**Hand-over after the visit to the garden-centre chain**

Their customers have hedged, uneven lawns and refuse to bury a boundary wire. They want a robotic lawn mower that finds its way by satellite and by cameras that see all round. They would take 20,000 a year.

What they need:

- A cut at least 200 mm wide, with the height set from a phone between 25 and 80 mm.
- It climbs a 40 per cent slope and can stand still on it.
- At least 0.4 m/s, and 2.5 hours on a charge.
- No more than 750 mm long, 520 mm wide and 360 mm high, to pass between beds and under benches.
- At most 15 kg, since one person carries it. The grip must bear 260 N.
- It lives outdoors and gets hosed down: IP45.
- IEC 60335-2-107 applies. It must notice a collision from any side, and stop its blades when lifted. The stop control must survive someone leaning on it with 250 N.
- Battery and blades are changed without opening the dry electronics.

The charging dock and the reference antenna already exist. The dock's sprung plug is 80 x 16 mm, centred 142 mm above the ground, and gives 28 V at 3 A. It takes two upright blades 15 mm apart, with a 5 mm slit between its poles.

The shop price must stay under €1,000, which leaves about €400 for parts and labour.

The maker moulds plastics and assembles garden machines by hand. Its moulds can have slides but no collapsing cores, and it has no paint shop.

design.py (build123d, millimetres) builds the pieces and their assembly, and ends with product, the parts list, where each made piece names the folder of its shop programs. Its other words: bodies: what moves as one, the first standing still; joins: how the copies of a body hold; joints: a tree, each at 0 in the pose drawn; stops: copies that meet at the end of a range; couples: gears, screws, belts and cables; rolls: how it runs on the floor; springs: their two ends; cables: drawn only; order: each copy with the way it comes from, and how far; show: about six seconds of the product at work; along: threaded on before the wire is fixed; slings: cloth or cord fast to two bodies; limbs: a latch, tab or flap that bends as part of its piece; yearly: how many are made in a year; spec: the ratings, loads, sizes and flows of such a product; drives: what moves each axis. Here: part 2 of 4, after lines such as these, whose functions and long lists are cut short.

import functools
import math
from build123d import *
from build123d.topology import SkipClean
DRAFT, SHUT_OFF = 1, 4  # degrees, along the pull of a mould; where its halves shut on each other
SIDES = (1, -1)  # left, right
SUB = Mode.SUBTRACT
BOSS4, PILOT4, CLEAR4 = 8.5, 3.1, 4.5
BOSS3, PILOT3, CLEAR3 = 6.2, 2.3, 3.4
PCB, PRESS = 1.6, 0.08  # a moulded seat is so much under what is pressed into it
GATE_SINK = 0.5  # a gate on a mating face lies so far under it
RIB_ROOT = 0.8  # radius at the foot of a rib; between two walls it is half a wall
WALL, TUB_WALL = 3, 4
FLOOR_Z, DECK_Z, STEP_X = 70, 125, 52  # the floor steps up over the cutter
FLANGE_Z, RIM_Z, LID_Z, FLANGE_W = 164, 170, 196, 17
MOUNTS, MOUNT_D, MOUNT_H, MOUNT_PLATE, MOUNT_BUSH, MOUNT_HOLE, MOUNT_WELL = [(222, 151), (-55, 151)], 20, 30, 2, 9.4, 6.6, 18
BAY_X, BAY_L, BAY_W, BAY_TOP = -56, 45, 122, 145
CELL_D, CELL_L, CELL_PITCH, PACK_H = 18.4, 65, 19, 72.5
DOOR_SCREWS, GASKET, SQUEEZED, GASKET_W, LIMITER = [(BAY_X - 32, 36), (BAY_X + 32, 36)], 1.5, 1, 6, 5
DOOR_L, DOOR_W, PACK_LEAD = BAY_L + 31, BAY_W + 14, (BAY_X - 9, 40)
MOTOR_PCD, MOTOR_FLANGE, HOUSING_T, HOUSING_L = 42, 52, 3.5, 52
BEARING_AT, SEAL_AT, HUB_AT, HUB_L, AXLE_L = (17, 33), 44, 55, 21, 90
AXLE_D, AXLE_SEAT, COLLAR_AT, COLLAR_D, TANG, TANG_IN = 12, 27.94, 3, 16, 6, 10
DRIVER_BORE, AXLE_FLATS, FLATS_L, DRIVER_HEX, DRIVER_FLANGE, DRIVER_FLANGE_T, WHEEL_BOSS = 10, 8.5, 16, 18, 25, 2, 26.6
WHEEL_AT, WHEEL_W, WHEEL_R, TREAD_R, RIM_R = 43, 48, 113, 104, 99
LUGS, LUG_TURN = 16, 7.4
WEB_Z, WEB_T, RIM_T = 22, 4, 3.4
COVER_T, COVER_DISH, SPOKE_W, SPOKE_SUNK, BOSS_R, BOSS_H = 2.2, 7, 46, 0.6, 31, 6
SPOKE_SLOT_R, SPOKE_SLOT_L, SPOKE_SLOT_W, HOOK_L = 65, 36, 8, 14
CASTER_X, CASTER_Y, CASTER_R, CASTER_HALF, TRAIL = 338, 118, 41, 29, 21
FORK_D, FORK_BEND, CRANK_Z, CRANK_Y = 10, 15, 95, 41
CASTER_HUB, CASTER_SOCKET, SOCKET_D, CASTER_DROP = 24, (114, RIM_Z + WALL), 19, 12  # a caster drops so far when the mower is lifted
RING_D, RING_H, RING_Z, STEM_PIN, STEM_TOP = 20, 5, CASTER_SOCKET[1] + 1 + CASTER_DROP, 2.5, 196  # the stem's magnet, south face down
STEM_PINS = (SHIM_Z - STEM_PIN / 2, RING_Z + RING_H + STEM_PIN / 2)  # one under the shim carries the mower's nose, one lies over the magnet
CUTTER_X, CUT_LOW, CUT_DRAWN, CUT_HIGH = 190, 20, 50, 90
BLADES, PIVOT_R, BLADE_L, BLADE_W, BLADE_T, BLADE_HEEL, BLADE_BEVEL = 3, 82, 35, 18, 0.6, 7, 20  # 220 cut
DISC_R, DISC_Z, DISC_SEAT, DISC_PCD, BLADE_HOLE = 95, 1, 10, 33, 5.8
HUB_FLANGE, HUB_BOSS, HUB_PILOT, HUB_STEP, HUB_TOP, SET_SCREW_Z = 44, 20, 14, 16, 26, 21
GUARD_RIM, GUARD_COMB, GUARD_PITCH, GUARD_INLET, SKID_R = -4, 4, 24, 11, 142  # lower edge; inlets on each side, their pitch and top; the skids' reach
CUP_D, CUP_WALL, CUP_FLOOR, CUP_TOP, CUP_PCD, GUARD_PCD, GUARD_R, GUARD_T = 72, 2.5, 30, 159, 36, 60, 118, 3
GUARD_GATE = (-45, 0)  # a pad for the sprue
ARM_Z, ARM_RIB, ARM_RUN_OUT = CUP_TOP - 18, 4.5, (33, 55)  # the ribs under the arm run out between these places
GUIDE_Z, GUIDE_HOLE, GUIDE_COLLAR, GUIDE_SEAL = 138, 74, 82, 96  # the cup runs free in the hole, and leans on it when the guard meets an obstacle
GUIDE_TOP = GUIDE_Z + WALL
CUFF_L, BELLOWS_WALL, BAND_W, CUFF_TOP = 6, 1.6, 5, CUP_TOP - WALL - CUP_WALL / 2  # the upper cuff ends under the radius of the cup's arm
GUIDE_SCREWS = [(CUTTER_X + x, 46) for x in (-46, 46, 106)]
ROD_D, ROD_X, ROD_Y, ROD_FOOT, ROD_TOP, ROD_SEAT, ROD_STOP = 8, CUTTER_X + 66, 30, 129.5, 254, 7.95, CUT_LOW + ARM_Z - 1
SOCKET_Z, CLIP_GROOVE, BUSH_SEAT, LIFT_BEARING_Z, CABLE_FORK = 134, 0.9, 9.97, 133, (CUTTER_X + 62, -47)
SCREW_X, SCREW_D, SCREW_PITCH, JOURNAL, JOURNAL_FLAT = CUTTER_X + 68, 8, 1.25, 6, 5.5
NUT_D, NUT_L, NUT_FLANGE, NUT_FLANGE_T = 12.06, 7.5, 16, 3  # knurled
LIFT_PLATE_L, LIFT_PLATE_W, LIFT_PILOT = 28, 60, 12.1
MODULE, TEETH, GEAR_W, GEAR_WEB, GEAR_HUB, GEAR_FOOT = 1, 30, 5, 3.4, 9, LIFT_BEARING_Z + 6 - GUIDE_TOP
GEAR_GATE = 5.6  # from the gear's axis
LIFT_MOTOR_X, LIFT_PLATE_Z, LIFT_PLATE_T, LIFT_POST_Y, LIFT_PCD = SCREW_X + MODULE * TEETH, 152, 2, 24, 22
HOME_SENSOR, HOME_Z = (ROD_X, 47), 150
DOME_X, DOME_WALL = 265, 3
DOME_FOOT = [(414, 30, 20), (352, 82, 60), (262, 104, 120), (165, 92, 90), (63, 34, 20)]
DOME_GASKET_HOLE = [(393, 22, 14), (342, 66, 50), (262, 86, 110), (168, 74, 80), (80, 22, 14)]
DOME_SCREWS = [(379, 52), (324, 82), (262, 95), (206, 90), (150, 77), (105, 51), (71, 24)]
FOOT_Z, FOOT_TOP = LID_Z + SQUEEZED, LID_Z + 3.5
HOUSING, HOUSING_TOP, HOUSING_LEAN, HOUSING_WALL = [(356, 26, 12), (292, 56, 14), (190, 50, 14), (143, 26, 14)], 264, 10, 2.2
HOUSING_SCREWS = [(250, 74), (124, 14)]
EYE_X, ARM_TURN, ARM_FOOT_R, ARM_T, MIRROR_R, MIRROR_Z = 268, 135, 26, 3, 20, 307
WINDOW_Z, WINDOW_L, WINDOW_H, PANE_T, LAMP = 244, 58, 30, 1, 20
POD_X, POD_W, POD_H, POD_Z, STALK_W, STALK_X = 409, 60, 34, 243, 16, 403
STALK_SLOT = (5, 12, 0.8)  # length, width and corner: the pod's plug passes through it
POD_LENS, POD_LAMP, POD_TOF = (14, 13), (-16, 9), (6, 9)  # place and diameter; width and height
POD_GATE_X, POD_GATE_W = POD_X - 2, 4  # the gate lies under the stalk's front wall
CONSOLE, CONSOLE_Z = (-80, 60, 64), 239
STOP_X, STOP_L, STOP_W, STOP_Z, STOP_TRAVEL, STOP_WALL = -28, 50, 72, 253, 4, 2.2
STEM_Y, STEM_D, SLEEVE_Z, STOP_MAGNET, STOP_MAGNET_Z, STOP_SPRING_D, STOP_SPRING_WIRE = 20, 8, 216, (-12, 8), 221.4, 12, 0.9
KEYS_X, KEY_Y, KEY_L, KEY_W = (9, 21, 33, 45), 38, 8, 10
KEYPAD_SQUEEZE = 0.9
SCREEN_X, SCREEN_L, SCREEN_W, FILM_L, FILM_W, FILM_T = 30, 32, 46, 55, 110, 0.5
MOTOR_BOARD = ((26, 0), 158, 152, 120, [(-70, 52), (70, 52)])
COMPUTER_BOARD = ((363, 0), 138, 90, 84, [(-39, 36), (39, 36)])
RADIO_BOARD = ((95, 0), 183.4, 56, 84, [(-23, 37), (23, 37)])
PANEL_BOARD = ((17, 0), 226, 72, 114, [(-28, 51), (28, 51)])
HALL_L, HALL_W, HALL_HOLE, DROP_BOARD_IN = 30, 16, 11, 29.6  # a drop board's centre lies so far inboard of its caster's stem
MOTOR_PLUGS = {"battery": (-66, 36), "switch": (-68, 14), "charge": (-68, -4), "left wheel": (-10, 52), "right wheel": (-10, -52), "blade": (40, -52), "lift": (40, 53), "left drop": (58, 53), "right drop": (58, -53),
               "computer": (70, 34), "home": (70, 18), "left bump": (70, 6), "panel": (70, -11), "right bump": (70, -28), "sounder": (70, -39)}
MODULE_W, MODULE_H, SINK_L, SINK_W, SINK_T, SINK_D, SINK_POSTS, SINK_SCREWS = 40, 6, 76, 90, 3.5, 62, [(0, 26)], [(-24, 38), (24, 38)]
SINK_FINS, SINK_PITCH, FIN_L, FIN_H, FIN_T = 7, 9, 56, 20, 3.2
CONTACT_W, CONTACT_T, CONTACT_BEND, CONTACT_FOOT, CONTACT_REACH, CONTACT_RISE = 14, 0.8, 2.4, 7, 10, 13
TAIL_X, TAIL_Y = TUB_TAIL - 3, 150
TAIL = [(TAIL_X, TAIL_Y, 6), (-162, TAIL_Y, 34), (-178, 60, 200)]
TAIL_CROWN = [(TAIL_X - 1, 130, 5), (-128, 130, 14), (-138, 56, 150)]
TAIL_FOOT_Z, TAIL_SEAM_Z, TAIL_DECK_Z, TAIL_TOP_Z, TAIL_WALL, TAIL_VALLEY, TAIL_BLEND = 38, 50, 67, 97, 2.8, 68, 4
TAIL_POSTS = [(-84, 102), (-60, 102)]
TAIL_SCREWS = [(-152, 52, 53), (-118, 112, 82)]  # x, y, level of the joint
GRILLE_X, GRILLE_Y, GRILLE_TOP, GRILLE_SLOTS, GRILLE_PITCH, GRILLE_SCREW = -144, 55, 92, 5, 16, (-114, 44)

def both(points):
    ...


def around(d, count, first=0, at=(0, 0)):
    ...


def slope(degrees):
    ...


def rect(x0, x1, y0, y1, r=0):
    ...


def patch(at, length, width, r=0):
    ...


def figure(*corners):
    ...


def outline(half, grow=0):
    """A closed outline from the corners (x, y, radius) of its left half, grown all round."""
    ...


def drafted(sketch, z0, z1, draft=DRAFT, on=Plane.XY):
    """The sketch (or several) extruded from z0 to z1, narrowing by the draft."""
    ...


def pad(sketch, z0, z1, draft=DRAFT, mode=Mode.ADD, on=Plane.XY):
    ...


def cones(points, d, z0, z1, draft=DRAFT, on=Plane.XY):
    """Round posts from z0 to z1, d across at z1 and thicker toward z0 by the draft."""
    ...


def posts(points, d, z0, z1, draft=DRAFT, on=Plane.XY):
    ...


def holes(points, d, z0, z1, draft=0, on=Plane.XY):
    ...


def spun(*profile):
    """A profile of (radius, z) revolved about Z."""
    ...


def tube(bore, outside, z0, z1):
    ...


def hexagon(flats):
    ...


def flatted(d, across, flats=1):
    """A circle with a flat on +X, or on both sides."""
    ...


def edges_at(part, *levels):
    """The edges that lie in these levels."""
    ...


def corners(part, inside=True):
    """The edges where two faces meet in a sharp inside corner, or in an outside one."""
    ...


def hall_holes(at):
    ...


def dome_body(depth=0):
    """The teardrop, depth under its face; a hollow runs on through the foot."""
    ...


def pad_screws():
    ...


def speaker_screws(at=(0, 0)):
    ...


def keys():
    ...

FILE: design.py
def make_charging_contact():
    """An angle: its foot lies under the terminal screw, its blade meets the dock's plug."""
    t, x = CONTACT_T, -CONTACT_REACH
    with BuildPart() as contact:
        with BuildSketch(Plane.XZ) as section:
            Polygon((CONTACT_FOOT, 0), (CONTACT_FOOT, t), (x + t, t), (x + t, CONTACT_RISE), (x, CONTACT_RISE), (x, 0), align=None)
            fillet(section.vertices().sort_by_distance((x, 0))[0], CONTACT_BEND + t)
            fillet(section.vertices().sort_by_distance((x + t, t))[0], CONTACT_BEND)
        extrude(amount=CONTACT_W / 2, both=True)
        holes([(0, 0)], 4.3, 0, t)
    return contact.part


def tail_body(depth=0):
    """Two shoulders, and between them a valley with a flat floor, rounded into its sides."""
    y = TAIL_VALLEY + depth / 2
    with BuildSketch() as valley:
        add(figure((-y, TAIL_DECK_Z - depth), (y, TAIL_DECK_Z - depth), (y + 28, TAIL_TOP_Z + 2 - depth), (-y - 28, TAIL_TOP_Z + 2 - depth)))
        fillet(valley.vertices().group_by(Axis.Y)[0], 12 + depth)
    with BuildPart() as body:
        for z, half, grow in ((TAIL_SEAM_Z - bool(depth), TAIL, 0), (TAIL_DECK_Z + 1 - depth / 2, TAIL, -0.6), (TAIL_TOP_Z - depth, TAIL_CROWN, 0)):
            with BuildSketch(Plane.XY.offset(z)):
                add(outline(half, grow - depth))
        loft(ruled=True)
        fillet(body.edges().group_by(Axis.Z)[-1], TAIL_BLEND - depth)
        pad(valley.sketch, -200, TAIL_X + 5, 0, SUB, Plane.YZ)
        pad(patch((-165, 0), 9 + 2 * depth, 46 + 2 * depth, 2 + depth), TAIL_DECK_Z + 0.5, TAIL_DECK_Z - 4 - depth, 5, SUB)  # finger pocket
    return body.part


def make_tail_guard():
    with BuildPart() as guard:
        add(tail_body())
        add(tail_body(TAIL_WALL), mode=SUB)
        fillet(edges_at(guard, TAIL_DECK_Z - TAIL_WALL) & corners(guard.part), TAIL_WALL / 2)
        for x, y, z in both(TAIL_SCREWS):
            roof = (TAIL_DECK_Z if z < TAIL_DECK_Z else TAIL_TOP_Z) - TAIL_WALL
            posts([(x, y)], BOSS4, roof + 1, z)
            holes([(x, y)], PILOT4, z, roof)
        holes(both([GRILLE_SCREW]), CLEAR4, TAIL_DECK_Z, TAIL_DECK_Z - TAIL_WALL)
    return guard.part


def make_tail_base():
    half = [(TAIL_X, 86, 4), (-46, 86, 8), (-46, TAIL_Y, 16), *TAIL[1:]]
    floor, columns = TAIL_FOOT_Z + TAIL_WALL, both(TAIL_SCREWS + [(*at, FLOOR_Z) for at in TAIL_POSTS])
    with BuildPart() as base:
        pad(outline(half), TAIL_SEAM_Z, TAIL_FOOT_Z, 8)
        pad(outline(half, -TAIL_WALL), TAIL_SEAM_Z, floor, 8, SUB)
        fillet(corners(base.part), TAIL_WALL / 2)
        for x, y, z in columns:  # hollow columns for the screws
            posts([(x, y)], 13.4, floor, z)
        fillet(corners(base.part), 1.2)
        for x, y, z in columns:
            holes([(x, y)], 8.8, TAIL_FOOT_Z, z - 2.5, DRAFT)
            holes([(x, y)], CLEAR4, z - 2.5, z)
        holes(both([(-72, 132), (-135, 20)]), 6, TAIL_FOOT_Z, floor)  # drains
    return base.part


def grille_body(depth=0):
    with BuildPart() as body:
        for z, x, y in ((TAIL_DECK_Z - bool(depth), GRILLE_X + 1.4 * depth - bool(depth), GRILLE_Y), (GRILLE_TOP - depth, GRILLE_X + 25 + depth / 2, GRILLE_Y - 2)):
            with BuildSketch(Plane.XY.offset(z)):
                add(rect(x, TAIL_X - 2 - depth - (z - TAIL_DECK_Z) * slope(2), depth - y, y - depth, 3.5 - depth))
        loft(ruled=True)
    return body.part


def make_tail_grille():
    with BuildPart() as grille:
        add(grille_body())
        add(grille_body(2), mode=SUB)
        fillet(corners(grille.part), 1)
        pad([patch((GRILLE_X + 13.5, (k - (GRILLE_SLOTS - 1) / 2) * GRILLE_PITCH), 17, 9, 4.2) for k in range(GRILLE_SLOTS)], TAIL_DECK_Z, GRILLE_TOP, 0, SUB)
        posts(both([GRILLE_SCREW]), BOSS4 - 0.5, GRILLE_TOP - 1, TAIL_DECK_Z, 0.5)
        holes(both([GRILLE_SCREW]), PILOT4 - 0.3, TAIL_DECK_Z, GRILLE_TOP - 2, 0.5)
    return grille.part


# ---------------------------------------------------------------- Drive wheels

def make_axle_housing():
    (inner, outer), seat = BEARING_AT, AXLE_SEAT / 2
    with BuildPart() as housing:
        pad(patch((0, 0), 70, 70, 8), 0, HOUSING_T)
        posts([(0, 0)], 33.4, HOUSING_T, HOUSING_L, 0.5, Plane.XY.rotated((0, 0, 45)))
        for turn in range(0, 360, 90):
            pad(rect(15, 33, -1.3, 1.3), HOUSING_T, 22, on=Plane.XY.rotated((0, 0, turn)))
        fillet(corners(housing.part), 1.5)
        holes(around(MOTOR_PCD, 4, 45), 7.3, HOUSING_T + 2, HOUSING_T, DRAFT)  # flat seats for the screws' seals
        add(spun((MOTOR_FLANGE / 2 + 0.1, 0), (28.5, 0), (28.5, -3), (28.1, -3.5), (MOTOR_FLANGE / 2 + 0.4, -3.5)))  # enters the tub, centres the motor
        add(spun((0, 0), (14.5, 0), (14.3, inner), (seat, inner + 0.6), (seat, inner + 8), (12.6, inner + 8), (12.5, outer), (seat, outer), (seat, HOUSING_L - 0.9), (14.6, HOUSING_L), (0, HOUSING_L)), mode=SUB)
        add(tube(47.6, 51.6, 0, 1.2), mode=SUB)  # the motor's O-ring
        holes(pad_screws() + around(MOTOR_PCD, 4, 45), CLEAR4, 0, HOUSING_T)
    return housing.part


def axle_profile():
    r, seat, clip, end = AXLE_D / 2, DRIVER_BORE / 2, BEARING_AT[1] + 8, HUB_AT + FLATS_L
    return [(0, COLLAR_AT), (COLLAR_D / 2 - 0.5, COLLAR_AT), (COLLAR_D / 2, COLLAR_AT + 0.5), (COLLAR_D / 2, BEARING_AT[0]), (r, BEARING_AT[0]), (r, clip), (5.75, clip), (5.75, clip + 1.3), (r, clip + 1.3),
            (r, HUB_AT - 0.6), (r - 0.2, HUB_AT), (seat, HUB_AT), (seat, end - 1), (seat - 0.5, end), (4, end), (4, AXLE_L - 1), (3, AXLE_L), (0, AXLE_L)]


def make_wheel_axle():
    with BuildPart() as axle:
        add(spun(*axle_profile()))
        pad([rect(side * AXLE_FLATS / 2, side * AXLE_D, -AXLE_D, AXLE_D) for side in SIDES], HUB_AT, HUB_AT + FLATS_L, 0, SUB)
        pad(patch((0, 0), TANG, 2 * COLLAR_D), COLLAR_AT, COLLAR_AT + TANG_IN, 0, SUB)  # takes the motor's tang
    return axle.part


def driver_bore():
    return flatted(DRIVER_BORE + 0.12, AXLE_FLATS + 0.12, 2)


def make_wheel_driver():
    """Pressed into the wheel, it hands the torque on through its hexagon; the wheel nut clamps it against the axle's shoulder, metal on metal."""
    with BuildPart() as driver:
        posts([(0, 0)], DRIVER_FLANGE, 0, DRIVER_FLANGE_T, 0)
        pad(hexagon(DRIVER_HEX), DRIVER_FLANGE_T, HUB_L, 0)
        pad(driver_bore(), 0, HUB_L, 0, SUB)
    return driver.part


def hook_planes():
    """Beside each slot of the cover, x along the spoke and y away from the slot."""
    return [Plane.XY.rotated((0, 0, turn)).location * Pos(side * SPOKE_SLOT_R, SPOKE_SLOT_W / 2) for turn in (0, 90) for side in SIDES]


def make_wheel():
    mid, top, hub, end = WHEEL_W / 2, WHEEL_W - COVER_T, HUB_AT + DRIVER_FLANGE_T - WHEEL_AT, HUB_AT + HUB_L - WHEEL_AT
    with BuildPart() as wheel:
        add(spun((RIM_R - RIM_T, 0), (RIM_R - 0.4, 0), (RIM_R, mid), (RIM_R - 0.4, top), (RIM_R - RIM_T, top), (RIM_R - RIM_T - 0.4, WEB_Z + WEB_T), (0, WEB_Z + WEB_T), (0, WEB_Z), (RIM_R - RIM_T - 0.4, WEB_Z)))
        posts([(0, 0)], WHEEL_BOSS, WEB_Z, hub)
        posts([(0, 0)], WHEEL_BOSS, WEB_Z + WEB_T, end)
        fillet(corners(wheel.part), RIM_T / 2)
        for turn in range(0, 360, 45):  # ribs
            pad(rect(11, RIM_R - 1.5, -1.2, 1.2), WEB_Z, hub + 0.5, on=Plane.XY.rotated((0, 0, turn)))
        for turn in range(45, 360, 90):
            pad(rect(11, RIM_R - 1.5, -1.2, 1.2), WEB_Z + WEB_T, end - 1, on=Plane.XY.rotated((0, 0, turn)))
        fillet(corners(wheel.part) - edges_at(wheel, hub + 0.5, end - 1), RIB_ROOT)
        pad(hexagon(DRIVER_HEX - PRESS), hub, end, 0, SUB)
        pad(hexagon(DRIVER_HEX + 0.7), hub, hub + 1.2, 20, SUB)  # lead-in
        for place in hook_planes():
            pad(rect(-HOOK_L / 2 - 0.3, HOOK_L / 2 + 0.3, -0.35, 4), WEB_Z, WEB_Z + WEB_T, 0, SUB, Plane(place))
    return wheel.part


def make_tread():
    mid, lug = WHEEL_W / 2, figure((TREAD_R - 2, -4.2), (WHEEL_R, -2.3), (WHEEL_R, 2.3), (TREAD_R - 2, 4.2))
    with BuildPart() as tread:
        add(spun((RIM_R - 0.4, 0), (TREAD_R - 0.4, 0), (TREAD_R, mid - 2), (TREAD_R + 3, mid - 1.5), (TREAD_R + 3.1, mid), (TREAD_R + 3, mid + 1.5), (TREAD_R, mid + 2), (TREAD_R - 0.4, WHEEL_W),
                 (RIM_R - 0.3, WHEEL_W), (RIM_R - 0.4, WHEEL_W - COVER_T), (RIM_R, mid)))
        for face, first in ((WHEEL_W, LUG_TURN), (0, LUG_TURN + 180 / LUGS)):  # two staggered rows
            with PolarLocations(0, LUGS, first):
                pad(lug, mid, face)
    return tread.part


def cover_body(depth=0):
    r = RIM_R - 0.6 + depth
    with BuildPart() as body:
        add(spun((0, BOSS_H - depth), (BOSS_R - 5 - depth / 2, BOSS_H - depth), (BOSS_R - 2 - depth * 0.8, BOSS_H - 2 - depth * 0.7), (BOSS_R - depth * 0.8, -2.5 - depth), (81, -COVER_DISH - depth), (92, -depth), (r, -depth), (r, -14 - depth), (0, -14 - depth)))
        for turn in (0, 90):
            pad(patch((0, 0), 194, SPOKE_W - depth), -COVER_DISH - 1 - depth, -SPOKE_SUNK - depth, 33, on=Plane.XY.rotated((0, 0, turn)))
    return body.part


def hook_taper():
    """A hook narrows toward its barb, and is HOOK_L wide where it enters the wheel's web."""
    return drafted(patch((0, 0), HOOK_L + 2 * (WHEEL_W - WEB_Z - WEB_T) * slope(SHUT_OFF), 13), 0, WEB_Z - WHEEL_W - 3, SHUT_OFF)[0]


def make_wheel_cover():
    catch, under = WEB_Z - WHEEL_W, -SPOKE_SUNK - COVER_T
    with BuildPart() as hook:  # snaps behind the wheel's web
        with BuildSketch(Plane.YZ) as section:
            add(figure((0, -2), (-0.33, catch), (-1.15, catch), (-1.15, catch - 0.6), (0.3, catch - 3), (1.7, catch - 3), (2.1, under), (4, under), (4, -2)))
            fillet(section.vertices().sort_by_distance((2.1, under))[0], COVER_T / 2)
        extrude(amount=HOOK_L, both=True)
        add(hook_taper(), mode=Mode.INTERSECT)
    with BuildPart() as cover:
        add(cover_body())
        add(cover_body(COVER_T), mode=SUB)
        fillet(corners(cover.part), COVER_T / 2)
        with PolarLocations(SPOKE_SLOT_R, 4):
            pad(patch((0, 0), SPOKE_SLOT_L, SPOKE_SLOT_W, 3.8), -4, 0, 0, SUB)
        add([place * hook.part for place in hook_planes()])
        pad(rect(RIM_R - 0.6 - GATE_SINK, RIM_R, -15, 15), -COVER_T, 0, 0, SUB)  # a flat for the gate
    return cover.part


# ---------------------------------------------------------------- Casters

def caster_path():
    return [(0, 0, STEM_TOP), (0, 0, CRANK_Z), (0, -CRANK_Y, CRANK_Z), (-TRAIL, -CRANK_Y, CASTER_R), (-TRAIL, CASTER_HUB + 4.5, CASTER_R)]


def make_caster_fork():
    with BuildPart() as fork:
        with BuildLine():
            FilletPolyline(*caster_path(), radius=FORK_BEND)
        with BuildSketch(Plane.XY.offset(STEM_TOP)):
            Circle(FORK_D / 2)
        sweep()
        holes([(0, z) for z in STEM_PINS], STEM_PIN, -FORK_D, FORK_D, on=Plane.XZ)  # for the pins
    return fork.part


def caster_ball(depth=0):
    with BuildPart() as ball:
        Sphere(CASTER_R - depth)
        add(cones([(0, 0)], 3 * CASTER_R, -depth, CASTER_HALF - depth, 0), mode=Mode.INTERSECT)
        holes([(0, 0)], 22 + depth, CASTER_HALF, CASTER_HUB - depth, 30)
    return ball.part


def make_caster_half():
    """Two of these, welded rim to rim, make a caster wheel."""
    rim, step = 2 * CASTER_R - 7, 2 * CASTER_R - 4
    with BuildPart() as tongue:  # on one half of the rim; it enters the other piece's rebate
        add(tube(rim + 0.4, step, -2, 0))
        pad(rect(0.2, CASTER_R, -CASTER_R, CASTER_R), 0, -2, 0, Mode.INTERSECT)
    with BuildPart() as rebate:
        add(tube(rim - 1, step + 0.2, 0, 2.1))
        pad(rect(-CASTER_R, 0, -CASTER_R, CASTER_R), 0, 2.1, 0, Mode.INTERSECT)
    with BuildPart() as inside:
        add(caster_ball(2.5))
        add(cones([(0, 0)], FORK_D + 5, CASTER_HUB, 0), mode=SUB)
        add(cones([(0, 0)], rim - 1, 0, CASTER_HALF, 1), mode=Mode.INTERSECT)
        for turn in (30, 90, 150):  # ribs
            pad(patch((0, 0), 2 * CASTER_R, 2), CASTER_HALF, 4, 0.5, SUB, Plane.XY.rotated((0, 0, turn)))
    with BuildPart() as half:
        add(caster_ball())
        add(inside.part, mode=SUB)
        holes([(0, 0)], FORK_D + 0.25, 0, CASTER_HUB, 0.5)
        add(tongue.part)
        add(rebate.part, mode=SUB)
    return half.part


# ---------------------------------------------------------------- Cutter and lift

def make_cutter_guide():
    rods, lift_posts, top, stop = both([(ROD_X, ROD_Y)]), both([(LIFT_MOTOR_X, LIFT_POST_Y)]), GUIDE_TOP, ROD_STOP
    with BuildSketch() as rim:
        add(rect(CUTTER_X - 56.5, LIFT_MOTOR_X + 6, -57.5, 57.5, 11.5))
        add(rect(CUTTER_X - 54, LIFT_MOTOR_X + 30, -55, 55, 9), mode=SUB)
        add(rect(LIFT_MOTOR_X - 6, LIFT_MOTOR_X + 30, -60, 60), mode=SUB)
    with BuildPart() as guide:
        pad(rect(CUTTER_X - 57, LIFT_MOTOR_X + 17, -58, 58, 12), GUIDE_Z, top)
        brink = guide.faces().sort_by(Axis.Z)[-1].outer_wire()
        pad(rim.sketch, top, top + 6)  # keeps the plate flat on its O-ring
        posts(rods, 14, top, stop)  # their tops are the lower stop
        posts(rods, 14, GUIDE_Z, SOCKET_Z)
        posts(lift_posts, BOSS3, top, LIFT_PLATE_Z)
        posts(hall_holes(HOME_SENSOR), BOSS3, top, HOME_Z)
        fillet(corners(guide.part).filter_by(lambda e: e.distance_to(brink) > RIB_ROOT), RIB_ROOT)
        posts([(CUTTER_X, 0)], GUIDE_COLLAR, top, top + CUFF_L, 0.5)  # for the bellows
        holes([(CUTTER_X, 0)], GUIDE_HOLE, GUIDE_Z, top + CUFF_L, 1)
        with Locations(*rods):  # reamed
            add(spun((0, SOCKET_Z), (ROD_SEAT / 2, SOCKET_Z), (ROD_SEAT / 2, stop - 0.4), (ROD_SEAT / 2 + 0.4, stop), (0, stop)), mode=SUB)
        posts([(SCREW_X, 0)], 25, GUIDE_Z, LIFT_BEARING_Z)
        holes([(SCREW_X, 0)], 19 - PRESS, LIFT_BEARING_Z, LIFT_BEARING_Z + 6)  # the bearing goes in from below
        holes([(SCREW_X, 0)], 15.5, LIFT_BEARING_Z, top)
        holes([(LIFT_MOTOR_X, 0)], 12, GUIDE_Z, top)
        holes(lift_posts, PILOT3, LIFT_PLATE_Z, top)
        holes(hall_holes(HOME_SENSOR), PILOT3, HOME_Z, top)
        holes(both(GUIDE_SCREWS), CLEAR4, GUIDE_Z, top)
    return guide.part

def make_motor_cup():
    rods, nut, magnet = both([(ROD_X - CUTTER_X, ROD_Y)]), [(SCREW_X - CUTTER_X, 0)], [(ROD_X - CUTTER_X, HOME_SENSOR[1] - 2)]
    fork, (tip, full) = (CABLE_FORK[0] - CUTTER_X, CABLE_FORK[1]), ARM_RUN_OUT
    seat, under, floor, foot = BUSH_SEAT / 2, CUP_TOP - WALL, CUP_FLOOR + WALL, CUP_D - 2 * (CUP_TOP - CUP_FLOOR - WALL) * slope(0.5)
    with BuildSketch() as arm:
        Circle(CUP_D / 2 + 4)
        add(rect(0, rods[0][0] + 11, -ROD_Y - 9, ROD_Y + 9, 9))
        with Locations(*magnet):
            Circle(7.5)
        add(patch((fork[0], fork[1] + 4), 13, 17, 2))  # the motor's cable is tied into this fork
        add(patch((fork[0], fork[1] - 3), 4.8, 10.8, 2.3), mode=SUB)
    with BuildPart() as cup:
        posts([(0, 0)], foot, under, CUP_FLOOR, 0.5)
        pad(arm.sketch, under, CUP_TOP, 0)
        holes([(0, 0)], foot - 2 * CUP_WALL, CUP_TOP, floor, 0.5)
        fillet(edges_at(cup, floor, under) & corners(cup.part), CUP_WALL / 2)
        fillet(edges_at(cup, CUP_FLOOR), CUP_WALL - 0.5)
        posts(rods, 15.5, under, ARM_Z)
        posts(nut, 17.5, under, ARM_Z + 1)
        posts(magnet, 9, under, ARM_Z + 1)
        pad(rect(rods[0][0] - 1.2, rods[0][0] + 1.2, -ROD_Y, ROD_Y), under, ARM_Z + 3)
        pad([rect(-8, rods[0][0] - 10, side * 34.5, side * 37) for side in SIDES], CUP_TOP, CUP_TOP + ARM_RIB)  # ribs over and under the arm keep the disc level
        pad([rect(tip, rods[0][0], side * 34.5, side * 37) for side in SIDES], under, ARM_Z + 3)
        fillet(edges_at(cup, under, CUP_TOP) & corners(cup.part), RIB_ROOT * 0.75)
        for side in SIDES:
            pad(figure((tip, under - RIB_ROOT), (full, ARM_Z + 3), (tip, ARM_Z + 3)), side * 34, side * 38, 0, SUB, Plane.XZ)
        with Locations(*rods):  # reamed, for a bush from each end
            add(spun((0, ARM_Z), (seat, ARM_Z), (seat, CUP_TOP - 0.4), (seat + 0.4, CUP_TOP), (0, CUP_TOP)), mode=SUB)
        with Locations(*nut):
            add(spun((0, ARM_Z + 1), (6.3, ARM_Z + 1), (6, ARM_Z + 1.5), (6, ARM_Z + 1.3 + NUT_L), (5.2, ARM_Z + 1.3 + NUT_L), (5.4, CUP_TOP), (0, CUP_TOP)), mode=SUB)
        holes(magnet, 6.1, ARM_Z, ARM_Z + 4)
        holes(magnet, 4.5, CUP_TOP, ARM_Z + 6, 1)
        posts(around(GUARD_PCD, 4), BOSS3, floor, CUP_FLOOR + 10)
        holes(around(GUARD_PCD, 4), PILOT3, CUP_FLOOR, CUP_FLOOR + 8)
        holes([(0, 0)], 22.1, CUP_FLOOR, floor)
        add(tube(43.5, 47.5, floor - 1.2, floor), mode=SUB)  # the motor's O-ring
        holes(around(CUP_PCD, 4, 45), CLEAR4, CUP_FLOOR, floor)
    return cup.part


def rod_profile():
    """One clip is the lift's upper stop; the other, under the guide, keeps the rod from being drawn out by it."""
    r = ROD_D / 2
    grooves = [p for z in (SOCKET_Z - CLIP_GROOVE, CUT_HIGH + CUP_TOP + 1) for p in ((r, z), (3, z), (3, z + CLIP_GROOVE), (r, z + CLIP_GROOVE))]
    return [(0, ROD_FOOT), (r - 0.5, ROD_FOOT), (r, ROD_FOOT + 0.5), *grooves, (r, ROD_TOP - 0.5), (r - 0.5, ROD_TOP), (0, ROD_TOP)]


def make_guide_rod():
    with BuildPart() as rod:
        add(spun(*rod_profile()))
    return rod.part


def lead_screw_profile():
    r, clip, shoulder = JOURNAL / 2, LIFT_BEARING_Z, GUIDE_TOP + GEAR_HUB
    return [(0, clip - 3), (r - 0.5, clip - 3), (r, clip - 2.5), (r, clip - CLIP_GROOVE), (2, clip - CLIP_GROOVE), (2, clip), (r, clip), (r, shoulder), (SCREW_D / 2, shoulder), (SCREW_D / 2, shoulder + 5), (3.6, shoulder + 5), (3.6, shoulder + 6), (SCREW_D / 2, shoulder + 6.5), (SCREW_D / 2, ROD_TOP - 1), (SCREW_D / 2 - 1, ROD_TOP), (0, ROD_TOP)]


def make_lead_screw():
    with BuildPart() as screw:
        add(spun(*lead_screw_profile()))
        pad(rect(JOURNAL_FLAT - JOURNAL / 2, JOURNAL, -JOURNAL, JOURNAL), LIFT_BEARING_Z - 4, GUIDE_TOP + GEAR_HUB, 0, SUB)  # driven by the gear
    return screw.part


def make_lift_nut():
    with BuildPart() as nut:
        add(spun((SCREW_D / 2, -NUT_FLANGE_T), (NUT_FLANGE / 2, -NUT_FLANGE_T), (NUT_FLANGE / 2, 0), (NUT_D / 2, 0), (NUT_D / 2, NUT_L - 0.6), (NUT_D / 2 - 0.6, NUT_L), (SCREW_D / 2, NUT_L)))
    return nut.part


def gear_outline():
    pitch, pressure = MODULE * TEETH / 2, math.radians(20)
    base, root, tip = pitch * math.cos(pressure), pitch - 1.25 * MODULE, pitch + MODULE
    involute = lambda a: math.tan(a) - a
    half = lambda r: (math.pi * MODULE / 2 - 0.12) / (2 * pitch) + involute(pressure) - involute(math.acos(min(base / r, 1)))
    with BuildSketch() as gear:
        with BuildLine():
            for k in range(TEETH):
                at = lambda r, side, k=k: Vector(r, 0).rotate(Axis.Z, 360 * k / TEETH + side * math.degrees(half(r)))
                for side in SIDES:
                    Line(at(root, side), at(base, side))
                    ThreePointArc(at(base, side), at(pitch, side), at(tip, side))
                Line(at(tip, -1), at(tip, 1))
                Line(at(root, 1), at(root, -1, k + 1))
        make_face()
    return gear.sketch


def make_lift_gear():
    with BuildPart() as gear:
        pad(gear_outline(), 1, 1 + GEAR_W, 0)
        add(spun((5.1, GEAR_WEB), (11.4, GEAR_WEB), (11.6, 1 + GEAR_W), (4.9, 1 + GEAR_W)), mode=SUB)
        posts([(0, 0)], 9.6, 1, GEAR_FOOT)
        posts([(0, 0)], 9.6, 1 + GEAR_W, GEAR_HUB)
        pad(rect(-GEAR_GATE - 1.2, -4, -1.2, 1.2, 1), GEAR_WEB, GEAR_HUB)  # a pad for the gate, clear of the lead screw's shoulder
        pad(flatted(JOURNAL - PRESS, JOURNAL_FLAT - PRESS / 2), GEAR_FOOT, GEAR_HUB, 0, SUB)
        for mouth, end, draft in ((GEAR_FOOT, 0.8, 2), (GEAR_HUB, GEAR_HUB - 0.8, 20)):  # lead-ins
            holes([(0, 0)], JOURNAL + 0.1, mouth, end, draft)
    return gear.part


def make_lift_plate():
    with BuildPart() as plate:
        pad(patch((0, 0), LIFT_PLATE_L, LIFT_PLATE_W, 4), 0, LIFT_PLATE_T, 0)
        holes([(0, 0)], LIFT_PILOT, 0, LIFT_PLATE_T)
        holes(around(LIFT_PCD, 2, 90) + both([(0, LIFT_POST_Y)]), CLEAR3, 0, LIFT_PLATE_T)
    return plate.part


def guard_face():
    """The guard's upper face, from its seat on the cup to past its lower edge."""
    return [(42, CUP_FLOOR), (GUARD_R - 10, 21), (GUARD_R - 2, 14), (GUARD_R + 1, GUARD_RIM - 9)]


def guard_body(profile, radius):
    """A bell from the cup's seat out and down through the profile, rounded at its two knuckles."""
    with BuildPart() as body:
        with BuildSketch(Plane.XZ) as section:
            add(figure((0, profile[0][1]), *profile, (0, profile[-1][1])))
            fillet([section.vertices().sort_by_distance(at)[0] for at in profile[1:3]], radius)
        revolve(axis=Axis.Z)
    return body.part.rotate(Axis.Z, 165)


def make_blade_guard():
    """Open in front, so that the grass stands up before the blades. Skids between the inlets lift the mower's nose over a root or a stone, and so drop the casters."""
    t, r, ramp, blank = GUARD_T, GUARD_R, (SKID_R, GUARD_INLET + 2), guard_face()[-1][1]
    with BuildPart() as guard:
        add(guard_body(guard_face(), 2 * t))
        pad([rect(x, SKID_R, y - 2.1, y + 2.1) for x, y in [(44, 0), *both([(38, GUARD_PITCH), (20, 2 * GUARD_PITCH)])]], blank, CUP_FLOOR + 4)
        for turn in range(60, 330, 30):
            pad(rect(44, r - 6, -1.3, 1.3), 14, CUP_FLOOR + 4, on=Plane.XY.rotated((0, 0, turn)))
        fillet(corners(guard.part), RIB_ROOT)
        add(spun((0, CUP_FLOOR + 3), (42, CUP_FLOOR + 3), (r - 12, 29), (SKID_R - 0.1, ramp[1] + 3), ramp, (r + RIB_ROOT, GUARD_RIM), (0, GUARD_RIM)), mode=Mode.INTERSECT)
        add(guard_body([(42, CUP_FLOOR - t), (r - 11.2, 21 - t), (r - 4.8, 12.6), (r - 2, blank)], t), mode=SUB)
        pad([rect(40, r + 1, y - GUARD_PITCH / 2 + 3, y + GUARD_PITCH / 2 - 3) for y in ((k + 0.5) * GUARD_PITCH for k in range(-GUARD_COMB, GUARD_COMB))], GUARD_RIM, GUARD_INLET, 3, SUB)
        posts([GUARD_GATE], 4.2, CUP_FLOOR - 2, CUP_FLOOR + 3)
        holes([(0, 0)], 48, CUP_FLOOR - t, CUP_FLOOR)
        holes(around(GUARD_PCD, 4), CLEAR3, CUP_FLOOR - t, CUP_FLOOR)
    return guard.part


def make_blade_hub():
    with BuildPart() as hub:
        add(spun((4, DISC_SEAT - WALL), (HUB_PILOT / 2 - 0.5, DISC_SEAT - WALL), (HUB_PILOT / 2, DISC_SEAT - WALL + 0.5), (HUB_PILOT / 2, DISC_SEAT), (HUB_FLANGE / 2, DISC_SEAT), (HUB_FLANGE / 2, HUB_STEP),
                 (HUB_BOSS / 2, HUB_STEP), (HUB_BOSS / 2, HUB_TOP), (4, HUB_TOP)))
        holes(around(DISC_PCD, 3, 60), 4, DISC_SEAT, HUB_STEP)  # M4
        holes([(0, SET_SCREW_Z)], 5, 0, HUB_BOSS, on=Plane.YZ)  # M5, on the shaft's flat
    return hub.part


def make_blade_disc():
    pivots, seat = around(2 * PIVOT_R, BLADES), DISC_SEAT - WALL
    with BuildPart() as disc:
        add(spun((HUB_PILOT / 2 + 0.05, seat), (25, seat), (48, DISC_Z), (DISC_R, DISC_Z), (DISC_R - 0.2, DISC_Z + 7), (DISC_R - 2.6, DISC_Z + 7), (DISC_R - 2.8, DISC_Z + WALL), (48, DISC_Z + WALL), (25, DISC_SEAT), (HUB_PILOT / 2 + 0.05, DISC_SEAT)))
        posts(pivots, 10.5, DISC_Z + WALL, DISC_Z + 10)
        with PolarLocations(0, 2 * BLADES):
            pad(rect(49, DISC_R - 1.5, -1.1, 1.1), DISC_Z + WALL, DISC_Z + 6.5)
        holes(pivots, 5, DISC_Z, DISC_Z + 7.5)  # for brass inserts
        holes(around(DISC_PCD, 3, 60), CLEAR4, seat, DISC_SEAT)
    return disc.part


def make_blade():
    land = BLADE_T / slope(BLADE_BEVEL)
    with BuildPart() as blade:
        pad(figure((-BLADE_W / 2, 0), (BLADE_W / 2, 0), (BLADE_W / 2 - land, BLADE_T), (land - BLADE_W / 2, BLADE_T)), -BLADE_HEEL, BLADE_L - BLADE_HEEL, 0, on=Plane.YZ)
        holes([(0, 0)], BLADE_HOLE, 0, BLADE_T)
    return blade.part


# ---------------------------------------------------------------- Dome, cameras and console

def gate_pocket():
    """In the dome's foot, for what is left of the pod's gate."""
    return drafted(rect(POD_GATE_X - 0.4, POD_GATE_X + 2.5, -POD_GATE_W, POD_GATE_W, 0.8), FOOT_TOP, FOOT_TOP - GATE_SINK, 3)


def make_dome():
    with BuildPart() as dome:
        pad(outline(DOME_FOOT), FOOT_Z, FOOT_TOP, 0)
        add(dome_body())
        add(dome_body(DOME_WALL), mode=SUB)
        holes(both(DOME_SCREWS), CLEAR3, FOOT_Z, FOOT_TOP)
        pad(patch((STALK_X, 0), *STALK_SLOT), FOOT_Z, FOOT_TOP, 0, SUB)
        add(gate_pocket(), mode=SUB)
    return dome.part


def make_dome_gasket():
    with BuildPart() as gasket:
        pad(outline(DOME_FOOT), 0, GASKET, 0)
        pad(outline(DOME_GASKET_HOLE), 0, GASKET, 0, SUB)
        holes(both(DOME_SCREWS), LIMITER + 0.1, 0, GASKET)
        pad(patch((STALK_X, 0), *STALK_SLOT), 0, GASKET, 0, SUB)
    return gasket.part


def cheek_plane(side):
    """On a cheek of the camera housing, in the middle of its window, z outward."""
    a, b = (Vector(x, side * y, 0) for x, y, _ in HOUSING[:2])
    along = (a - b).normalized()
    out = Vector(-side * along.Y, side * along.X, 0)
    return Plane(b + along * 34 + out * ((HOUSING_TOP - WINDOW_Z) * slope(HOUSING_LEAN)) + Vector(0, 0, WINDOW_Z), x_dir=along * -side, z_dir=out + Vector(0, 0, slope(HOUSING_LEAN)))


def cheek_opening(side):
    """Behind the window, for the lamp; it is cored straight across."""
    return drafted(patch((0, 0), WINDOW_L - 17, WINDOW_H - 4, 5), 30, -15, 1, Plane(cheek_plane(side).origin, x_dir=(1, 0, 0), z_dir=(0, side, 0)))[0]


def arm_feet():
    return [around(2 * ARM_FOOT_R, 1, side * ARM_TURN, (EYE_X, 0))[0] for side in SIDES]


def make_camera_housing():
    spread, roof = (HOUSING_TOP - LID_Z) * slope(HOUSING_LEAN), HOUSING_TOP - HOUSING_WALL
    with BuildPart() as housing:
        pad(outline(HOUSING, spread), LID_Z, HOUSING_TOP, HOUSING_LEAN)
        fillet(housing.edges().group_by(Axis.Z)[-1], 3)
        (x, y), (tail, tail_y) = HOUSING_SCREWS
        pad([rect(x - 6, x + 6, -y - 4.5, y + 4.5, 4), rect(tail - 4.5, tail + 20, -tail_y - 5, tail_y + 5, 4)], LID_Z, LID_Z + 2.5, 0)  # ears
        pad(outline(HOUSING, spread - HOUSING_WALL), LID_Z, roof, HOUSING_LEAN, SUB)
        fillet(edges_at(housing, roof) & corners(housing.part), HOUSING_WALL / 2)
        holes(both(HOUSING_SCREWS), CLEAR3, LID_Z, LID_Z + 2.5)
        holes([(EYE_X, 0)], 12.4, roof, HOUSING_TOP)
        posts(arm_feet(), 9, roof, roof - 4)
        for at, side in zip(arm_feet(), SIDES):
            pad(patch((0, 0), 4.1, ARM_T + 0.1), roof - 4, HOUSING_TOP, 0, SUB, Plane(Pos(*at) * Rot(0, 0, side * ARM_TURN)))
            add(cheek_opening(side), mode=SUB)
    return housing.part


def window_corners():
    lean = WINDOW_H * slope(HOUSING_LEAN)
    return [(-WINDOW_L / 2, -WINDOW_H / 2), (WINDOW_L / 2, -WINDOW_H / 2), (WINDOW_L / 2 - lean, WINDOW_H / 2), (lean - WINDOW_L / 2, WINDOW_H / 2)]


def make_housing_window():
    with BuildPart() as window:
        with BuildSketch() as pane:
            add(figure(*window_corners()))
            fillet(pane.vertices(), 3)
            Rectangle(LAMP + 0.2, LAMP + 0.2, mode=SUB)
        extrude(amount=PANE_T)
    return window.part


def make_mirror_arm():
    """Flat, in its own XY plane: x from the camera's axis, y up from the housing's top."""
    top = MIRROR_Z - HOUSING_TOP
    with BuildPart() as arm:
        with BuildSketch():
            with BuildLine():
                Polyline((ARM_FOOT_R + 4, 0), (ARM_FOOT_R + 2, 0), (ARM_FOOT_R + 2, -6), (ARM_FOOT_R - 2, -6), (ARM_FOOT_R - 2, 0), (ARM_FOOT_R - 4, 0))
                Spline((ARM_FOOT_R - 4, 0), (31, 14), (34, 27), (30, 38), (MIRROR_R + 4, top))
                Polyline((MIRROR_R + 4, top), (MIRROR_R + 0.2, top), (MIRROR_R + 0.2, top + 3), (MIRROR_R + 6, top + 3))
                Spline((MIRROR_R + 6, top + 3), (34, 39), (39, 27), (36, 13), (ARM_FOOT_R + 4, 0))
            make_face()
        extrude(amount=ARM_T)
    return arm.part


def make_apex_cap():
    r = MIRROR_R
    with BuildPart() as cap:
        add(spun((r + 0.1, 0), (r + 3, 0), (r + 2.9, 5), (r - 2, 6.4), (8, 8.8), (0, 9), (0, 7), (8, 6.8), (r - 2, 4.2), (r, 4.2)))
        for side in SIDES:
            pad(rect(r - 1, r + 4, -ARM_T / 2 - 0.05, ARM_T / 2 + 0.05), 0, 3, 0, SUB, Plane.XY.rotated((0, 0, side * ARM_TURN)))
    return cap.part


def make_mirror():
    """Convex and plated: the top camera sees all round in it."""
    r, t = MIRROR_R, 1.6
    with BuildPart() as mirror_:
        with BuildSketch(Plane.XZ):
            with BuildLine():
                Polyline((r - t, 0.4), (r - t + 0.1, 4.2), (r - 0.05, 4.2), (r - 0.1, 0))
                RadiusArc((r - 0.1, 0), (1.5, -10), 24.8)
                Polyline((1.5, -10), (0, -10), (0, t - 10), (1.5, t - 10))
                RadiusArc((1.5, t - 10), (r - t, 0.4), -23.7)
            make_face()
        revolve(axis=Axis.Z)
        pad(rect(r - GATE_SINK, r, -r, r), -2, 4.2, 0, SUB)  # a flat for the gate
    return mirror_.part


def pod_body(depth=0):
    """Head and stalk; the room inside them has round corners."""
    with BuildPart() as head:
        pad(patch((0, POD_Z), POD_W - 2 * depth, POD_H - 2 * depth, 8 - depth), 358 - depth, POD_X - depth * 1.25, 2, on=Plane.YZ)
        fillet(head.faces().sort_by(Axis.X)[-1].edges(), depth / 2 or 0.8)
    with BuildPart() as body:
        pad(rect(depth - STALK_W / 2, STALK_W / 2 - depth, FOOT_TOP - depth, POD_Z - 10), 380, POD_X - 1 - depth, 0.5, on=Plane.YZ)
        if depth:
            fillet(body.faces().sort_by(Axis.X)[-1].edges().filter_by(Axis.Z), depth / 2)
        add(head.part)
    return body.part


def pod_eyes(z0, z1, play=0):
    """The openings for lens, headlight and distance sensor, on a plane square to the pod's axis."""
    return [*(c for y, d in (POD_LENS, POD_LAMP) for c in cones([(y, 0)], d + play, z0, z1, 0)), *drafted(patch((0, 0), POD_TOF[0] + play, POD_TOF[1] + play, 1.5), z0, z1, 0)]


def pod_plane():
    return Plane((POD_X, 0, POD_Z), x_dir=(0, 1, 0), z_dir=(1, 0, 0))


def make_pod():
    with BuildPart() as pod:
        add(pod_body())
        fillet(corners(pod.part).filter_by(lambda e: abs(e.center().Y) > STALK_W / 4 and e.center().X > 385), RIB_ROOT)  # where the stalk's sides meet the head
        add(pod_body(2), mode=SUB)
        pad(rect(POD_GATE_X, POD_X - 1, -POD_GATE_W / 2, POD_GATE_W / 2), FOOT_TOP + 1, FOOT_TOP + 0.1, 0)  # the gate's pad
        add(dome_body(-0.05), mode=SUB)
        add([pod_plane() * eye for eye in pod_eyes(-4, 1, 0.3)], mode=SUB)
    return pod.part


def make_pod_window():
    with BuildPart() as window:
        pad(patch((0, 0), POD_W - 7, POD_H - 8, 5), 0, PANE_T, 0)
        add(pod_eyes(0, PANE_T, 0.3), mode=SUB)
    return window.part


def make_stop_cap():
    skirt, roof, stems = CONSOLE_Z + STOP_TRAVEL, STOP_Z - STOP_WALL, both([(STOP_X, STEM_Y)])
    with BuildPart() as cap:
        pad(patch((STOP_X, 0), STOP_L, STOP_W, 6), skirt, STOP_Z, 3)
        fillet(cap.edges().group_by(Axis.Z)[-1], 2)
        pad(patch((STOP_X, 0), STOP_L - 2 * STOP_WALL, STOP_W - 2 * STOP_WALL, 4), skirt, roof, 3, SUB)
        fillet(corners(cap.part), STOP_WALL / 2)
        pad([patch((STOP_X + side * 9, 0), 1.4, STOP_W - 4) for side in SIDES], roof, skirt, 0.5)  # ribs: they land on the lid with the skirt
        pad([patch((STOP_X, y), STOP_L - 4, 1.4) for y in (-11, 0, 11)], roof, skirt, 0.5)
        posts(stems, STEM_D - 0.1, roof, SLEEVE_Z, 0.5)
        fillet(corners(cap.part), STOP_WALL / 4)
        holes(stems, PILOT4 - 0.4, SLEEVE_Z, roof - 3, 0.5)
    return cap.part


def make_stop_yoke():
    """Joins the cap's stems inside the lid. It holds a magnet under each Hall switch of the panel board, and takes it away when the cap is pressed."""
    magnets, under = both([STOP_MAGNET]), SLEEVE_Z - WALL
    with BuildPart() as yoke:
        pad(rect(STOP_X - 7, STOP_MAGNET[0] + 7, -STEM_Y - 7, STEM_Y + 7, 5), SLEEVE_Z, under)
        posts(magnets, 10, SLEEVE_Z, STOP_MAGNET_Z + 2)
        holes(magnets, 6.1, STOP_MAGNET_Z + 2, STOP_MAGNET_Z, DRAFT)
        holes(magnets, 5, under, STOP_MAGNET_Z - 2, DRAFT)
        holes(both([(STOP_X, STEM_Y)]), CLEAR4, under, SLEEVE_Z)
    return yoke.part


def make_stop_spring():
    with BuildPart() as spring:
        add(tube(STOP_SPRING_D - 2 * STOP_SPRING_WIRE, STOP_SPRING_D, 0, STOP_Z - STOP_WALL - CONSOLE_Z))
    return spring.part


def make_keypad():
    """A strip of four keys. Its rim is 0.9 higher than the gap between panel board and lid, and seals on the lid."""
    foot, roof, row = PANEL_BOARD[1] + PCB - KEYPAD_SQUEEZE / 2, CONSOLE_Z - WALL, [(x, 0) for x in KEYS_X]
    with BuildPart() as keypad:
        pad(rect(KEYS_X[0] - 7.7, KEYS_X[-1] + 7.7, -8.2, 8.2, 3.7), foot, roof + KEYPAD_SQUEEZE / 2)
        pad(rect(KEYS_X[0] - 5.9, KEYS_X[-1] + 5.9, -6.4, 6.4, 1.9), roof + KEYPAD_SQUEEZE, roof, mode=SUB)
        pad([patch(at, KEY_L, KEY_W, 2.5) for at in row], roof, CONSOLE_Z + 1.5)
        pad(rect(KEYS_X[0] - 5.5, KEYS_X[-1] + 5.5, -6, 6, 1.5), foot, roof - 0.8, mode=SUB)
        posts(row, 3.5, roof - 0.8, PANEL_BOARD[1] + PCB + 5.2)  # they press the switches
    return keypad.part


def make_panel_film():
    with BuildPart() as film:
        pad(patch((FILM_L / 2, 0), FILM_L, FILM_W, 7), 0, FILM_T, 0)
        pad([patch((SCREEN_X, 0), SCREEN_L, SCREEN_W, 1)] + [patch(at, KEY_L + 0.6, KEY_W + 0.6, 2.8) for at in keys()], 0, FILM_T, 0, SUB)
    return film.part


# ---------------------------------------------------------------- Boards

def bare_board(length, width, screws, r=4, pegs=()):
    with BuildPart() as board:
        pad(patch((0, 0), length, width, r), 0, PCB, 0)
        holes(screws, 3.2, 0, PCB)
        if pegs:
            holes(pegs, 3, 0, PCB)
    return board.part


def make_motor_board():
    x, y = MOTOR_PLUGS["battery"]
    return bare_board(*MOTOR_BOARD[2:4], both(MOTOR_BOARD[4]), pegs=[(x + 3.2, y + side * 8) for side in SIDES])  # of the battery's socket


def make_computer_board():
    return bare_board(*COMPUTER_BOARD[2:4], both(COMPUTER_BOARD[4] + SINK_POSTS))


def make_radio_board():
    return bare_board(*RADIO_BOARD[2:4], both(RADIO_BOARD[4]))


def make_panel_board():
    return bare_board(*PANEL_BOARD[2:4], both(PANEL_BOARD[4]), 8)


def make_hall_board():
    return bare_board(HALL_L, HALL_W, hall_holes((0, 0)), 2)


def make_drop_board():
    return bare_board(HALL_L, HALL_W, hall_holes((0, 0)), 2)


def make_heat_sink():
    under, top, board = DECK_Z - SINK_T, COMPUTER_BOARD[1] - MODULE_H, COMPUTER_BOARD[1]
    with BuildPart() as fins:
        pad([patch((0, (k - (SINK_FINS - 1) / 2) * SINK_PITCH), FIN_L, FIN_T, 1.5) for k in range(SINK_FINS)], top - SINK_T, under - FIN_H, 2)
        add(tube(SINK_D - 4, 2 * SINK_W, DECK_Z - 1, top), mode=SUB)
    with BuildPart() as sink:
        pad(patch((0, 0), SINK_L, SINK_W, 8), DECK_Z, under, 3)
        posts([(0, 0)], SINK_D - 0.5, DECK_Z, top, 2)
        posts(both(SINK_POSTS), 6.2, top, board, 2)
        holes([(0, 0)], SINK_D - 8, under, top - SINK_T, 4)
        add(fins.part)
        holes(both(SINK_SCREWS), CLEAR4, under, DECK_Z, 3)
        holes(both(SINK_POSTS), 3, board, top + 0.5)  # M3
        holes(both(SINK_POSTS), 2.5, board, top - 0.5)
    return sink.part


# ---------------------------------------------------------------- Bought parts

DRIVE_D, DRIVE_L, DRIVE_FLANGE_T = 42, 106, 9
BLADE_MOTOR_D, BLADE_MOTOR_L, BLADE_SHAFT_L = 50, 72, 25
LIFT_MOTOR_D, LIFT_MOTOR_L, LIFT_SHAFT_L = 28, 74, 12.5
PACK_L, PACK_W, DISPLAY_T, CAMERA_T, POD_WALL = 40, 116, 4, 6, 2.5
PLUG_L, PLUG_W, PLUG_H, PLUG_IN, SEAL_T = 8, 19, 13, 3, 1
BEARINGS = {"6001": (12, 17.1, 28, 8), "626": (6, 10.2, 19, 6)}  # bore, inner ring, outside, width


def make_screw(d, length, head, height, point=0):
    """A pan or socket head on z = 0, its shank downward; a thread-forming screw has a point."""
    tip = [(0.1 * d, -length), (d / 2, point - length)] if point else [(0.38 * d, -length), (d / 2, 0.12 * d - length)]
    with BuildPart() as screw:
        add(spun((0, -length), *tip, (d / 2, 0), (head / 2, 0), (head / 2, 0.6 * height), (0.36 * head, height), (0, height)))
        pad(hexagon(0.62 * d), height, 0.45 * height, 0, SUB)
    return screw.part


def make_set_screw():
    with BuildPart() as screw:
        add(spun((0, -6), (1.9, -6), (2.5, -5.4), (2.5, 0), (0, 0)))
        pad(hexagon(2.5), 0, -2.3, 0, SUB)
    return screw.part


def make_blade_screw():
    with BuildPart() as screw:
        add(spun((0, -6.5), (1.6, -6.5), (2, -6), (2, -DISC_Z), (2.75, -DISC_Z), (2.75, 0), (5, 0), (5, 1), (3.5, 2.2), (0, 2.2)))
        pad(hexagon(2.5), 2.2, 0.6, 0, SUB)
    return screw.part


def make_nut(d, flats, metal, height):
    with BuildPart() as nut:
        pad(hexagon(flats), 0, metal, 0)
        add(spun((0, 0), (flats / 2, 0), (0.6 * flats, 0.06 * flats), (0.6 * flats, metal), (0, metal)), mode=Mode.INTERSECT)
        if height > metal:
            add(spun((0, metal), (0.47 * flats, metal), (0.4 * flats, height), (0, height)))  # the nylon insert's collar
        holes([(0, 0)], d, 0, height)
    return nut.part


def make_ring(bore, outside, height):
    with BuildPart() as washer:
        add(tube(bore, outside, 0, height))
    return washer.part


def make_disc(d, height):
    with BuildPart() as disc:
        posts([(0, 0)], d, 0, height, 0)
    return disc.part


def make_block(length, width, height):
    with BuildPart() as block:
        pad(patch((0, 0), length, width, 1.5), 0, height, 0)
    return block.part


def make_o_ring(bore, cord):
    with BuildPart() as o_ring:
        Torus((bore + cord) / 2, cord / 2)
    return o_ring.part


def make_bearing(name):
    bore, inner, outside, width = BEARINGS[name]
    return make_ring(bore, inner, width), make_ring(inner + 0.6, outside, width)


def make_clip(groove, outside, thickness, gap):
    with BuildPart() as clip:
        add(tube(groove, outside, 0, thickness))
        pad(figure((gap / 2, 0), (-gap / 2, 0), (-0.6 * gap, -outside), (0.6 * gap, -outside)), 0, thickness, 0, SUB)
    return clip.part


def make_shaft_seal():
    with BuildPart() as seal:
        add(spun((6, 0), (14.15, 0), (14.15, 7), (12.4, 7), (12.4, 1.6), (8.4, 1.6), (8.4, 6), (6, 5), (6.8, 1.2)))
    return seal.part


def make_bush(bore, length, flange, oversize=0):
    r, seat = bore / 2, (bore + 2 + oversize) / 2
    with BuildPart() as bush:
        add(spun((r + 0.03, 1 - length), (r + 0.8, 1 - length), (seat, 1.8 - length), (seat, 0), (flange / 2, 0), (flange / 2, 1), (r + 0.03, 1)))
    return bush.part


def make_axle_cap():
    with BuildPart() as cap:
        add(spun((4.96, 0), (9.75, 0), (9.75, 2.6), (7.8, 5.4), (4.1, 7), (0, 7.4), (0, 7), (4, 6.6), (7.5, 5.1), (9.35, 2.5), (9.35, 0.3), (4.96, 1.2)))
    return cap.part


def make_mount_plate():
    with BuildPart() as plate:
        posts([(0, 0)], MOUNT_D - 0.6, 0, MOUNT_PLATE, 0)
        posts([(0, 0)], MOUNT_BUSH, 0, 7, 0)
        holes([(0, 0)], 6, 0, 6)  # M6
    return plate.part


def make_mount_rubber():
    with BuildPart() as rubber:
        posts([(0, 0)], MOUNT_D, MOUNT_PLATE, MOUNT_H - MOUNT_PLATE, 0)
        holes([(0, 0)], MOUNT_BUSH, 0, 7)
        holes([(0, 0)], MOUNT_BUSH, MOUNT_H, MOUNT_H - 7)
    return rubber.part


def make_lug():
    with BuildPart() as lug:
        posts([(0, 0)], 8.5, 0, 0.8, 0)
        pad(rect(0, 7.6, -1.7, 1.7), 0, 0.8, 0)
        posts([(0, 2)], 4, 7, 11.8, 0, Plane.YZ)
        holes([(0, 2)], 2.4, 7, 11.8, on=Plane.YZ)
        holes([(0, 0)], 4.3, 0, 0.8)
    return lug.part


def make_drive_motor():
    with BuildPart() as motor:
        posts([(0, 0)], MOTOR_FLANGE, 0, -DRIVE_FLANGE_T, 0)
        posts([(0, 0)], DRIVE_D, -DRIVE_FLANGE_T, -DRIVE_L, 0)
        for z in (-46, -94):  # gearbox, motor and encoder
            add(tube(DRIVE_D - 1, DRIVE_D + 1, z, z + 0.6), mode=SUB)
        holes([(0, 0)], AXLE_D + 0.2, 0, -6)
        holes(around(MOTOR_PCD, 4, 45), 4, 0, -8)
    return motor.part


def make_drive_shaft():
    with BuildPart() as shaft:
        posts([(0, 0)], AXLE_D, -5.5, COLLAR_AT - 0.5, 0)
        pad(flatted(AXLE_D, TANG - 0.06, 2), COLLAR_AT - 0.5, COLLAR_AT + TANG_IN - 0.5, 0)
    return shaft.part


def make_blade_motor():
    with BuildPart() as motor:
        posts([(0, 0)], BLADE_MOTOR_D, 0, BLADE_MOTOR_L, 0)
        chamfer(motor.edges().group_by(Axis.Z)[-1], 2)
        posts([(0, 0)], 22, 0, -2.5, 0)
        holes([(0, 0)], 10.2, -3, 6)
        holes(around(CUP_PCD, 4, 45), 4, 0, 8.5)
    return motor.part


def make_blade_shaft():
    """The hub is drawn against its shoulder by a screw in its end."""
    shoulder = HUB_TOP - CUP_FLOOR - WALL
    with BuildPart() as shaft:
        posts([(0, 0)], 10, 5.5, shoulder, 0)
        pad(flatted(8, 7.5), shoulder, -BLADE_SHAFT_L, 0)
        holes([(0, 0)], 4, -BLADE_SHAFT_L, 10 - BLADE_SHAFT_L)  # M4
    return shaft.part


def make_lift_shaft():
    with BuildPart() as shaft:
        posts([(0, 0)], JOURNAL, 5.5, 8.8 - LIFT_SHAFT_L, 0)
        pad(flatted(JOURNAL, JOURNAL_FLAT), 8.8 - LIFT_SHAFT_L, -LIFT_SHAFT_L, 0)
    return shaft.part


def make_lift_motor():
    with BuildPart() as motor:
        posts([(0, 0)], LIFT_MOTOR_D, 0, LIFT_MOTOR_L, 0)
        for z in (27, 65):  # gearbox, motor and encoder
            add(tube(LIFT_MOTOR_D - 1, LIFT_MOTOR_D + 1, z, z + 0.5), mode=SUB)
        posts([(0, 0)], LIFT_PILOT - 0.1, 0, -LIFT_PLATE_T, 0)
        holes([(0, 0)], JOURNAL + 0.2, -3, 6)
        holes(around(LIFT_PCD, 2, 90), 3, 0, 5)
    return motor.part


def make_bellows():
    """From the guide's collar up to the top of the motor cup."""
    top, cuff, folds, low, high = CUT_DRAWN + CUFF_TOP, CUFF_L, 8, GUIDE_COLLAR / 2, CUP_D / 2 - 0.1
    step = (top - GUIDE_TOP - 2 * cuff) / (2 * folds)
    wall = [(low, GUIDE_TOP), (low, GUIDE_TOP + cuff), *((45 if k % 2 else 38, GUIDE_TOP + cuff + k * step) for k in range(1, 2 * folds)), (high, top - cuff), (high, top)]
    with BuildPart() as bellows:
        add(spun(*wall, *((r + BELLOWS_WALL, z) for r, z in wall[::-1])))
    return bellows.part


def make_cuff_clip(neck):
    """A band round a cuff of the bellows, drawn tight by pinching its ear."""
    bore = neck + 2 * BELLOWS_WALL - 0.3
    with BuildPart() as clip:
        add(tube(bore, bore + 1.2, -BAND_W / 2, BAND_W / 2))
        pad(rect(-bore / 2 - 3.6, -bore / 2 - 0.2, -4, 4, 1), -BAND_W / 2, BAND_W / 2, 0)
        pad(rect(-bore / 2 - 3, -bore / 2 - 0.8, -3.4, 3.4, 0.5), -BAND_W / 2, BAND_W / 2, 0, SUB)
    return clip.part


def make_battery():
    with BuildPart() as pack:
        pad(patch((0, 0), PACK_L, PACK_W, CELL_D / 2), 0, PACK_H, 0)
        holes([(side * PACK_L / 2, (k - 2) * CELL_PITCH) for side in SIDES for k in range(5)], 5, 3, 3 + CELL_L)  # the sleeve draws in between the cells
        pad(patch((PACK_LEAD[0] - BAY_X, PACK_LEAD[1]), PLUG_L - 0.04, PLUG_W - 0.04, 1.5), PACK_H, PACK_H - PLUG_IN, 0, SUB)  # its socket
    return pack.part


def make_main_switch():
    with BuildPart() as body:
        add(spun((0, -30), (8.5, -30), (8.5, -16), (9.5, -16), (9.5, 0), (11, 0), (11, 1.2), (10.2, 2), (7.35, 2), (7.35, -3.1), (0, -3.1)))
        pad([patch((x, 0), 0.5, 2.8) for x in (-4.75, 0, 4.75)], -30, -37, 0)
    return body.part

def make_sounder():
    with BuildPart() as sounder:
        add(spun((20, 0), (20, 2.5), (16.3, 3), (8.5, 3), (8.5, 5.5), (0, 5.5), (0, 2), (17.4, 0.7), (17.4, 0)))
        pad([rect(side * 19, side * 27, -3.5, 3.5, 2) for side in SIDES], 0, 1, 0, on=Plane.XY.rotated((0, 0, 45)))
        holes(speaker_screws(), 3.2, 0, 1)
    return sounder.part


def make_display():
    with BuildPart() as display:
        pad(patch((0, 0), SCREEN_L + 6, SCREEN_W + 6, 1), -DISPLAY_T, 0, 0)
        pad(patch((0, 0), SCREEN_L - 0.4, SCREEN_W - 0.4, 1), 0, WALL + FILM_T, 0)
    return display.part
